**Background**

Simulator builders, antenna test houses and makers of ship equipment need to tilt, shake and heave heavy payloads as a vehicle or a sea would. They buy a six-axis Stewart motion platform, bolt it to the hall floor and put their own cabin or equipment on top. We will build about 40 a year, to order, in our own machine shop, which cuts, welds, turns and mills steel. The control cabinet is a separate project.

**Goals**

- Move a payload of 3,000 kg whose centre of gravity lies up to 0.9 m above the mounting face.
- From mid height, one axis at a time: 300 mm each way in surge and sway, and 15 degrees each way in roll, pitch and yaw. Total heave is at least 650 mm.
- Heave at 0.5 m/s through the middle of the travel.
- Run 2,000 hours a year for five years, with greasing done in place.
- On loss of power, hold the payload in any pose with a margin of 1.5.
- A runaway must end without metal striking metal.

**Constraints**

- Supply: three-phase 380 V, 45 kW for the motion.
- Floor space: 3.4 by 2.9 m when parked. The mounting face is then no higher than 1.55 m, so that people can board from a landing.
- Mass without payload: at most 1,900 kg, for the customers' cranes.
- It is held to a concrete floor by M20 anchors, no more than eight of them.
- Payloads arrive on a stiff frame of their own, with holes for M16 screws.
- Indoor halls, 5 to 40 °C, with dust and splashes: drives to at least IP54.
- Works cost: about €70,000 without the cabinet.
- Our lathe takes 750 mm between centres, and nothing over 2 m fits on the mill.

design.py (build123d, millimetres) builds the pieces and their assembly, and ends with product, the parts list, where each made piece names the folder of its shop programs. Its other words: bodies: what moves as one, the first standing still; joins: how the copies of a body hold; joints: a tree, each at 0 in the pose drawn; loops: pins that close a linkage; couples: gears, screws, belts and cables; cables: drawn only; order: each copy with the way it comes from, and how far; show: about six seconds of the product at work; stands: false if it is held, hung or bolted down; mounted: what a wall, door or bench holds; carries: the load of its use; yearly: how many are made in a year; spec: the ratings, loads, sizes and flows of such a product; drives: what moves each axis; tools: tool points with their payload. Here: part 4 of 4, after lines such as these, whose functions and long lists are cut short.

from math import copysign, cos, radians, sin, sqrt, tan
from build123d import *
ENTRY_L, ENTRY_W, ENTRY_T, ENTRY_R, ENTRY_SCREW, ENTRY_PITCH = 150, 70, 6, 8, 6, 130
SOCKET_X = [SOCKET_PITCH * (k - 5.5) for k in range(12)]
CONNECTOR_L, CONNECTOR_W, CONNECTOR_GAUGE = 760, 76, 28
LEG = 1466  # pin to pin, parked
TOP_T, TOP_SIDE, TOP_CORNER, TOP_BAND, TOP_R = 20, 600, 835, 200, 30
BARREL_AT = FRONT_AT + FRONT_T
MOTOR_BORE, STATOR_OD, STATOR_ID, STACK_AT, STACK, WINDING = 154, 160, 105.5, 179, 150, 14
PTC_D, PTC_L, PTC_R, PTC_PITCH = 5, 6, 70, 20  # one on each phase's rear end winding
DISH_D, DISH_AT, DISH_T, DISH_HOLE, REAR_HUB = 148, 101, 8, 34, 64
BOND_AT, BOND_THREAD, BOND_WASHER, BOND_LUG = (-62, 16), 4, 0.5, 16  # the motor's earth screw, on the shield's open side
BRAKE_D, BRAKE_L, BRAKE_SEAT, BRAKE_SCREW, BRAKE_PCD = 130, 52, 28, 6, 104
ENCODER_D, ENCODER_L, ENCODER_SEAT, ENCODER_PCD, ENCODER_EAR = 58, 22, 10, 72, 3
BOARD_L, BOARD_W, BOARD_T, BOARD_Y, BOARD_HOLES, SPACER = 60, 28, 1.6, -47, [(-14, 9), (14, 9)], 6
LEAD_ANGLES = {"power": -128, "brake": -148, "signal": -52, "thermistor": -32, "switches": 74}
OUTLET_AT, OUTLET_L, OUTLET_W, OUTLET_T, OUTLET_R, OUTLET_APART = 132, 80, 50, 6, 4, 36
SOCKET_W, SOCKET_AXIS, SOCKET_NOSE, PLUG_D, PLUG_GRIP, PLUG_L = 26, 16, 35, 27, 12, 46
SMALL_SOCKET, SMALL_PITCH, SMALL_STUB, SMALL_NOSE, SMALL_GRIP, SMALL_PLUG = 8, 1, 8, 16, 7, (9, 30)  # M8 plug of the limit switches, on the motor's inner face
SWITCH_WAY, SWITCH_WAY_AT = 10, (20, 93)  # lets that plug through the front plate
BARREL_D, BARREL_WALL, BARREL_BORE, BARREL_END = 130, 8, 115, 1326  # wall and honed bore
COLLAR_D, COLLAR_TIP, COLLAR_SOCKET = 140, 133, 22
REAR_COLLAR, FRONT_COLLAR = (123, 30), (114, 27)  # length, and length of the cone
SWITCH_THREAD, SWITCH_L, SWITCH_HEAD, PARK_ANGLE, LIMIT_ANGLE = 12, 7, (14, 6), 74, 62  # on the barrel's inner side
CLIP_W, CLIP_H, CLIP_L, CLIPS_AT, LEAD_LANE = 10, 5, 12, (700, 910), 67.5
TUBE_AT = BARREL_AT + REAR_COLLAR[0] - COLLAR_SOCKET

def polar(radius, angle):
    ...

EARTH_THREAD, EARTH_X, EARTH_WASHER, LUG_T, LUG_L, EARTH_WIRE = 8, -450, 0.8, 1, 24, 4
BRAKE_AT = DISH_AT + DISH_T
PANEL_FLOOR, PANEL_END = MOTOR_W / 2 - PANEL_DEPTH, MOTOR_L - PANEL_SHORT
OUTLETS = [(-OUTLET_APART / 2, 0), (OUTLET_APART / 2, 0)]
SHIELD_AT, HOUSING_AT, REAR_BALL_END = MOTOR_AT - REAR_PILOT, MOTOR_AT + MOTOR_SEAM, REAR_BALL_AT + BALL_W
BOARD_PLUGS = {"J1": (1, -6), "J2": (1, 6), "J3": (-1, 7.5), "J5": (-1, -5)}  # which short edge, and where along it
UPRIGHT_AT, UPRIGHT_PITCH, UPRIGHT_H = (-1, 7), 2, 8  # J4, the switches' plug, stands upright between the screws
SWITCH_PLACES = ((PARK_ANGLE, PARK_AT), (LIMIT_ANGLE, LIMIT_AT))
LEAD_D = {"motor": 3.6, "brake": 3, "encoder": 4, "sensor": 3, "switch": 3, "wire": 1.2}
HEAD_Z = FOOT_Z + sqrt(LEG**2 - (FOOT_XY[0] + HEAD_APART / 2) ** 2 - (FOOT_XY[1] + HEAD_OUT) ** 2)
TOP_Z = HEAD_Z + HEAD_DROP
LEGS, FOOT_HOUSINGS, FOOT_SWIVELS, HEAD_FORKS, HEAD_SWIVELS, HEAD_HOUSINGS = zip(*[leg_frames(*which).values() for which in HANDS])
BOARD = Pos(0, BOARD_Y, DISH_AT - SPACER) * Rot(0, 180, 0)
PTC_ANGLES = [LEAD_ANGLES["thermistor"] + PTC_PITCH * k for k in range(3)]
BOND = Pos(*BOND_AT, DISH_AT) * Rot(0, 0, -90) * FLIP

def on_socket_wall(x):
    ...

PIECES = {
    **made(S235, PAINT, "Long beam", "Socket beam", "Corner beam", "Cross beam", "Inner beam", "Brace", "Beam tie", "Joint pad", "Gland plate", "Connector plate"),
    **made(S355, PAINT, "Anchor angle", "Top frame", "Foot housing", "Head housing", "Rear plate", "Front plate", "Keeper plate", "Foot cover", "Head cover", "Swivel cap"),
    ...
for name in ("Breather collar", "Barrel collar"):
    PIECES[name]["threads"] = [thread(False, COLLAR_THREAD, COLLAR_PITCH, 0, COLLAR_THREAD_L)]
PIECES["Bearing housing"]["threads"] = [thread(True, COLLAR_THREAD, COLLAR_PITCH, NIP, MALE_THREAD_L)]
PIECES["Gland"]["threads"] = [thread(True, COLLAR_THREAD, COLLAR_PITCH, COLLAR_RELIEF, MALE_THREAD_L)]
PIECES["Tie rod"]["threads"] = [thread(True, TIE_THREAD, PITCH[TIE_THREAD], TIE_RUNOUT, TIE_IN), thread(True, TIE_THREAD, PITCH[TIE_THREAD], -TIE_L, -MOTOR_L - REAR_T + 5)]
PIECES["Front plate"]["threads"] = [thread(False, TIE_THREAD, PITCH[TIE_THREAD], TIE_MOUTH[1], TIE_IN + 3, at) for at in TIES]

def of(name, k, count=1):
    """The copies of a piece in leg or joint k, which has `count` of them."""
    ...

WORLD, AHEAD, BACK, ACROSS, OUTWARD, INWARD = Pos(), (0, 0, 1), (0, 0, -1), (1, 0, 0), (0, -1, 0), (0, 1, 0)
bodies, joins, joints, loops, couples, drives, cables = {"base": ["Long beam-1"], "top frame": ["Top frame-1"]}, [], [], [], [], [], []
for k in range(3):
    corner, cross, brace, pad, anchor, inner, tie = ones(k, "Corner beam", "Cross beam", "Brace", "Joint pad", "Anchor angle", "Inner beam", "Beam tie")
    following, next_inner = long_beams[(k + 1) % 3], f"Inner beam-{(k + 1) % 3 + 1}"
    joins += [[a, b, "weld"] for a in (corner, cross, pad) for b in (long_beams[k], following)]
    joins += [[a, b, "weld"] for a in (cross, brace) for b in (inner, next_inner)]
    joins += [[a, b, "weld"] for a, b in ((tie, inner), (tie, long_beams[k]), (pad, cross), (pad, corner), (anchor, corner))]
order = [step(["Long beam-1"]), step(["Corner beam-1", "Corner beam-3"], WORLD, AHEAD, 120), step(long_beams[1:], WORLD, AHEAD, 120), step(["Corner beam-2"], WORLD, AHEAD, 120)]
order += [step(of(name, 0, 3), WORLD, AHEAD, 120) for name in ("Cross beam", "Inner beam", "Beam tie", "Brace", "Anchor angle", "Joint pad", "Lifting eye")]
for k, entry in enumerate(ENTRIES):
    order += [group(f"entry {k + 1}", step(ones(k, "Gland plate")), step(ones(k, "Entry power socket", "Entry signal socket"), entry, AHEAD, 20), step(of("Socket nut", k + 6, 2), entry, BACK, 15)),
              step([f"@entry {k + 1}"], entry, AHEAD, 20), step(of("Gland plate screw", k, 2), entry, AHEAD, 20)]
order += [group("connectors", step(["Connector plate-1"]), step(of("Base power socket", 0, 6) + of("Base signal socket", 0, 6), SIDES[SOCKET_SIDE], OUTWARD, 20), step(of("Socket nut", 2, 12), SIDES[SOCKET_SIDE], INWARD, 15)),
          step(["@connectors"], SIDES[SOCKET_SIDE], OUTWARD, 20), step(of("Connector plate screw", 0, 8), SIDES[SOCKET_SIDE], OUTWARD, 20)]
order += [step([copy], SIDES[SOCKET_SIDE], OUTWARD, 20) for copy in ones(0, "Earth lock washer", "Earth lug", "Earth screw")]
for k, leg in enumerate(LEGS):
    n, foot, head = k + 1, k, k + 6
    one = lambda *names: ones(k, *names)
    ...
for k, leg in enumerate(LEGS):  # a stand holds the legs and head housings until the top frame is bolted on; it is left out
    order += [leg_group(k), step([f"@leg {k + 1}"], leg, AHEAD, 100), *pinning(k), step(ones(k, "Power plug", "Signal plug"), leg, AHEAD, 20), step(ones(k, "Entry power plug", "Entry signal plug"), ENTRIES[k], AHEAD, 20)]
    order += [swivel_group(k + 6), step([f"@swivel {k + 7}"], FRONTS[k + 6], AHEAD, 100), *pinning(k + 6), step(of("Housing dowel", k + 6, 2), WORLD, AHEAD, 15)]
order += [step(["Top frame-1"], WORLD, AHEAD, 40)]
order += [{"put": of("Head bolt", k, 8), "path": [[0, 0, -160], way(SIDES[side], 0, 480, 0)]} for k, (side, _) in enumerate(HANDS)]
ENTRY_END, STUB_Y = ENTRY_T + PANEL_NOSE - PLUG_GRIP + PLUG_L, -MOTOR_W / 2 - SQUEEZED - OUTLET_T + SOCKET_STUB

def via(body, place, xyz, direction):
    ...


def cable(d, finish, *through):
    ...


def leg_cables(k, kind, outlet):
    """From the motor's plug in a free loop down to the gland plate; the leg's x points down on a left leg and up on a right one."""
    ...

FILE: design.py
def motor_leads(k):
    """Inside the motor: along the gap round the brake, and through the shield's holes to the earth screw and the terminal board."""
    barrel, leg, gap = f"barrel {k + 1}", LEGS[k], (BRAKE_D + DISH_D) / 4
    on = lambda xyz, direction: via(barrel, leg, xyz, direction)
    radial = lambda r, angle, z, out=0, about=0, ahead=0: via(barrel, leg * Rot(0, 0, angle), (r, 0, z), (out, about, ahead))
    hole = lambda name, aside, ahead, z=DISH_AT + DISH_T / 2: radial(gap, LEAD_ANGLES[name] + aside, z, ahead=ahead)
    plug = lambda name, sense, pin=0: via(barrel, leg * BOARD, (BOARD_PLUGS[name][0] * (BOARD_L / 2 - 4), BOARD_PLUGS[name][1] + pin, BOARD_T + 3), (sense * BOARD_PLUGS[name][0], 0, 0))
    earth = lambda side: via(barrel, leg * BOND, (BOND_LUG, side, BOND_WASHER + LUG_T + EARTH_WIRE / 2), (-1, 0, 0))
    (power, _), (signal, _), winding, bend = *OUTLETS, STACK_AT - WINDING, 14
    for n, colour in enumerate(("brown", "black", "grey")):  # U, V and W, 2.5 mm2 each
        x, y = power + (n - 1) * LEAD_D["motor"], STUB_Y + bend + 2
        cable(LEAD_D["motor"], f"{colour} rubber", on((x, y, winding), BACK), on((x, y, OUTLET_AT + 2 + bend), BACK), on((x, STUB_Y, OUTLET_AT + 2), OUTWARD))
    cable(LEAD_D["motor"], "green rubber", on((power - 3, STUB_Y, OUTLET_AT - 2), INWARD), radial(gap + 1, -117, OUTLET_AT - 3, -0.2, -1, -0.1), hole("power", -2.2, -1, BRAKE_AT + 1),
          hole("power", -2.2, -1, DISH_AT), radial(gap - 1, -146, DISH_AT - 17, about=-1), earth(0.5))
    cable(LEAD_D["motor"], "green rubber", hole("brake", -2.2, -1, winding), hole("brake", -2.2, -1, BRAKE_AT - 2), radial(gap - 2, -163, DISH_AT - 6.5, -0.15, -1), earth(-0.5))
    cable(LEAD_D["brake"], "red rubber", on((power + 1, STUB_Y, OUTLET_AT - 6), INWARD), radial(gap, -113, OUTLET_AT - 7, -0.2, -1, -0.1), hole("power", 2.2, -1, BRAKE_AT), hole("power", 2.2, -1, DISH_AT + 2), plug("J1", -1))
    cable(LEAD_D["brake"], "red rubber", plug("J2", 1), on((-43, -41, DISH_AT - SPACER - BOARD_T - 3), (-1, 0, 0)), hole("brake", 2.2, 1), hole("brake", 2.2, 1, BRAKE_AT + 8),
          radial(BRAKE_D / 2, LEAD_ANGLES["brake"] + 2.2, BRAKE_AT + 20, -1, ahead=1))
    cable(LEAD_D["encoder"], "grey rubber", radial(ENCODER_D / 2, -25, DISH_AT - 18, out=1), on((40, -34, DISH_AT - 18), (0.3, -1, 0)), hole("signal", 2.2, 1, DISH_AT + 1), hole("signal", 2.2, 1, BRAKE_AT + 2),
          radial(gap + 1, -64, OUTLET_AT + 1, 0.2, -1, 0.1), on((signal + 1, STUB_Y, OUTLET_AT + 2), OUTWARD))
    cable(LEAD_D["sensor"], "grey rubber", plug("J5", 1), hole("signal", -2.2, 1, DISH_AT + 2), hole("signal", -2.2, 1, BRAKE_AT), radial(gap, -67, OUTLET_AT - 7, 0.2, -1, 0.1), on((signal - 1, STUB_Y, OUTLET_AT - 6), OUTWARD))
    ptc = lambda n, side, ahead: radial(PTC_R, PTC_ANGLES[n] + side, winding - PTC_L, ahead=ahead)
    for n in range(2):  # the three thermistors in series
        cable(LEAD_D["wire"], "blue rubber", ptc(n, 0.6, -1), radial(PTC_R, PTC_ANGLES[n] + PTC_PITCH / 2, winding - PTC_L - 10, about=1), ptc(n + 1, -0.6, 1))
    cable(LEAD_D["wire"], "blue rubber", ptc(0, -0.6, -1), hole("thermistor", -0.6, -1, DISH_AT), plug("J3", -1, -1))
    cable(LEAD_D["wire"], "blue rubber", ptc(2, 0.6, -1), radial(PTC_R, PTC_ANGLES[1], OUTLET_AT + 5, about=-1, ahead=-1), hole("thermistor", 0.6, -1, BRAKE_AT + 2), hole("thermistor", 0.6, -1, DISH_AT), plug("J3", -1, 1))
    for pole in (-1.5, -0.5, 0.5, 1.5):  # a pair for each switch, round the encoder and inside the release screw
        aside, z, pin = 1.3 * pole, SHIELD_AT + 3, (UPRIGHT_AT[0] + UPRIGHT_PITCH * pole, UPRIGHT_AT[1], BOARD_T + UPRIGHT_H)
        cable(LEAD_D["wire"], "white rubber", on((SWITCH_WAY_AT[0] + aside, PANEL_FLOOR - SMALL_STUB, OUTLET_AT), OUTWARD), hole("switches", -1.1 * pole, -1, OUTLET_AT - 12), hole("switches", -1.1 * pole, -1, DISH_AT),
              radial(50 + aside, 110, z + 4, -0.5, 1), *[radial(40 + aside, angle, z, about=1) for angle in (160, 200, 240)], via(barrel, leg * BOARD, pin, BACK))


def switch_leads(k):
    """From each switch down the barrel's inner side, through the front plate to their plug."""
    barrel, leg, (x, y) = f"barrel {k + 1}", LEGS[k], SWITCH_WAY_AT
    along = lambda r, angle, z: via(barrel, leg, (*polar(r, angle), z), BACK)
    over, cone = LEAD_LANE + (COLLAR_D - BARREL_D) / 2, BARREL_AT + REAR_COLLAR[0] - REAR_COLLAR[1]
    for side, (angle, station) in zip((-1, 1), SWITCH_PLACES):
        cable(LEAD_D["switch"], "light grey rubber", along(LEAD_LANE, angle, station - SWITCH_HEAD[0] / 2), along(LEAD_LANE, angle, TUBE_AT + 2 * COLLAR_SOCKET), along(over, angle, cone),
              *[via(barrel, leg, (x + side * LEAD_D["switch"] / 2, y, z), BACK) for z in (BARREL_AT, OUTLET_AT + SMALL_NOSE - SMALL_GRIP + SMALL_PLUG[1])])


for k in range(6):
    leg_cables(k, "power", OUTLETS[0][0])
    leg_cables(k, "signal", OUTLETS[1][0])
    motor_leads(k)
    switch_leads(k)
lug = on_socket_wall(EARTH_X) * Pos(0, 0, EARTH_WASHER + LUG_T + EARTH_WIRE / 2)  # bonds the base to the first power socket's earthed shell
cable(EARTH_WIRE, "green rubber", via("base", lug, (LUG_L, 0, 0), ACROSS), *[via("base", lug, (x - EARTH_X, 0, ENTRY_T), ACROSS) for x in (-CONNECTOR_L / 2, SOCKET_X[0] - SOCKET_W / 2)])


# The controller works out each pose's standing loads, and dwells only where all lie under the rated 13.5 kN. Poses beyond, to 19.7 kN, are passed on the drives' peak or held by the brakes.
MID_HEAVE, CREEP_HEAVE, PAYLOAD = 375, 35, 3000  # it creeps into and out of park; the payload's centre lies at most 1 m above the frame


def pose(seconds, surge=0, sway=0, heave=MID_HEAVE, roll=0, pitch=0, yaw=0):
    """The six strokes that put the top frame there; it turns about the middle of the head joints."""
    move = Pos(surge, sway, HEAD_Z + heave) * Rot(roll, pitch, yaw) * Pos(0, 0, -HEAD_Z)
    strokes = [((move * head).position - leg.position).length - LEG for leg, head in zip(LEGS, HEAD_FORKS)]
    return {"move": {f"leg {k + 1}.slide": round(v, 1) + 0 for k, v in enumerate(strokes)}, "seconds": seconds}


product = {
    "name": "Six-axis motion platform, 3000 kg",
    "yearly": 40,
    "pieces": PIECES,
    "bodies": bodies,
    "joins": joins,
    "joints": joints,
    "loops": loops,
    "couples": couples,
    "drives": drives,
    "tools": [{"on": "Top frame-1", "at": [0, 0, TOP_Z + TOP_T], "payload_kg": PAYLOAD}],
    "cables": cables,
    "order": order,
    "show": [pose(0.5, heave=CREEP_HEAVE), pose(0.8), pose(0.6, sway=-100, roll=15), pose(0.8, surge=100, pitch=15), pose(0.8, sway=100, roll=-15), pose(0.8, surge=-100, pitch=-15),
             pose(0.8, yaw=20), pose(1.3, heave=CREEP_HEAVE), pose(0.5, heave=0)],
    "carries": [{"on": ["Top frame-1"], "newtons": 9.81 * PAYLOAD}],
    "stands": False,
    "mounted": of("Anchor angle", 0, 3),
    "spec": {"grams": 1660000, "volts": 380, "watts": 45000},
}
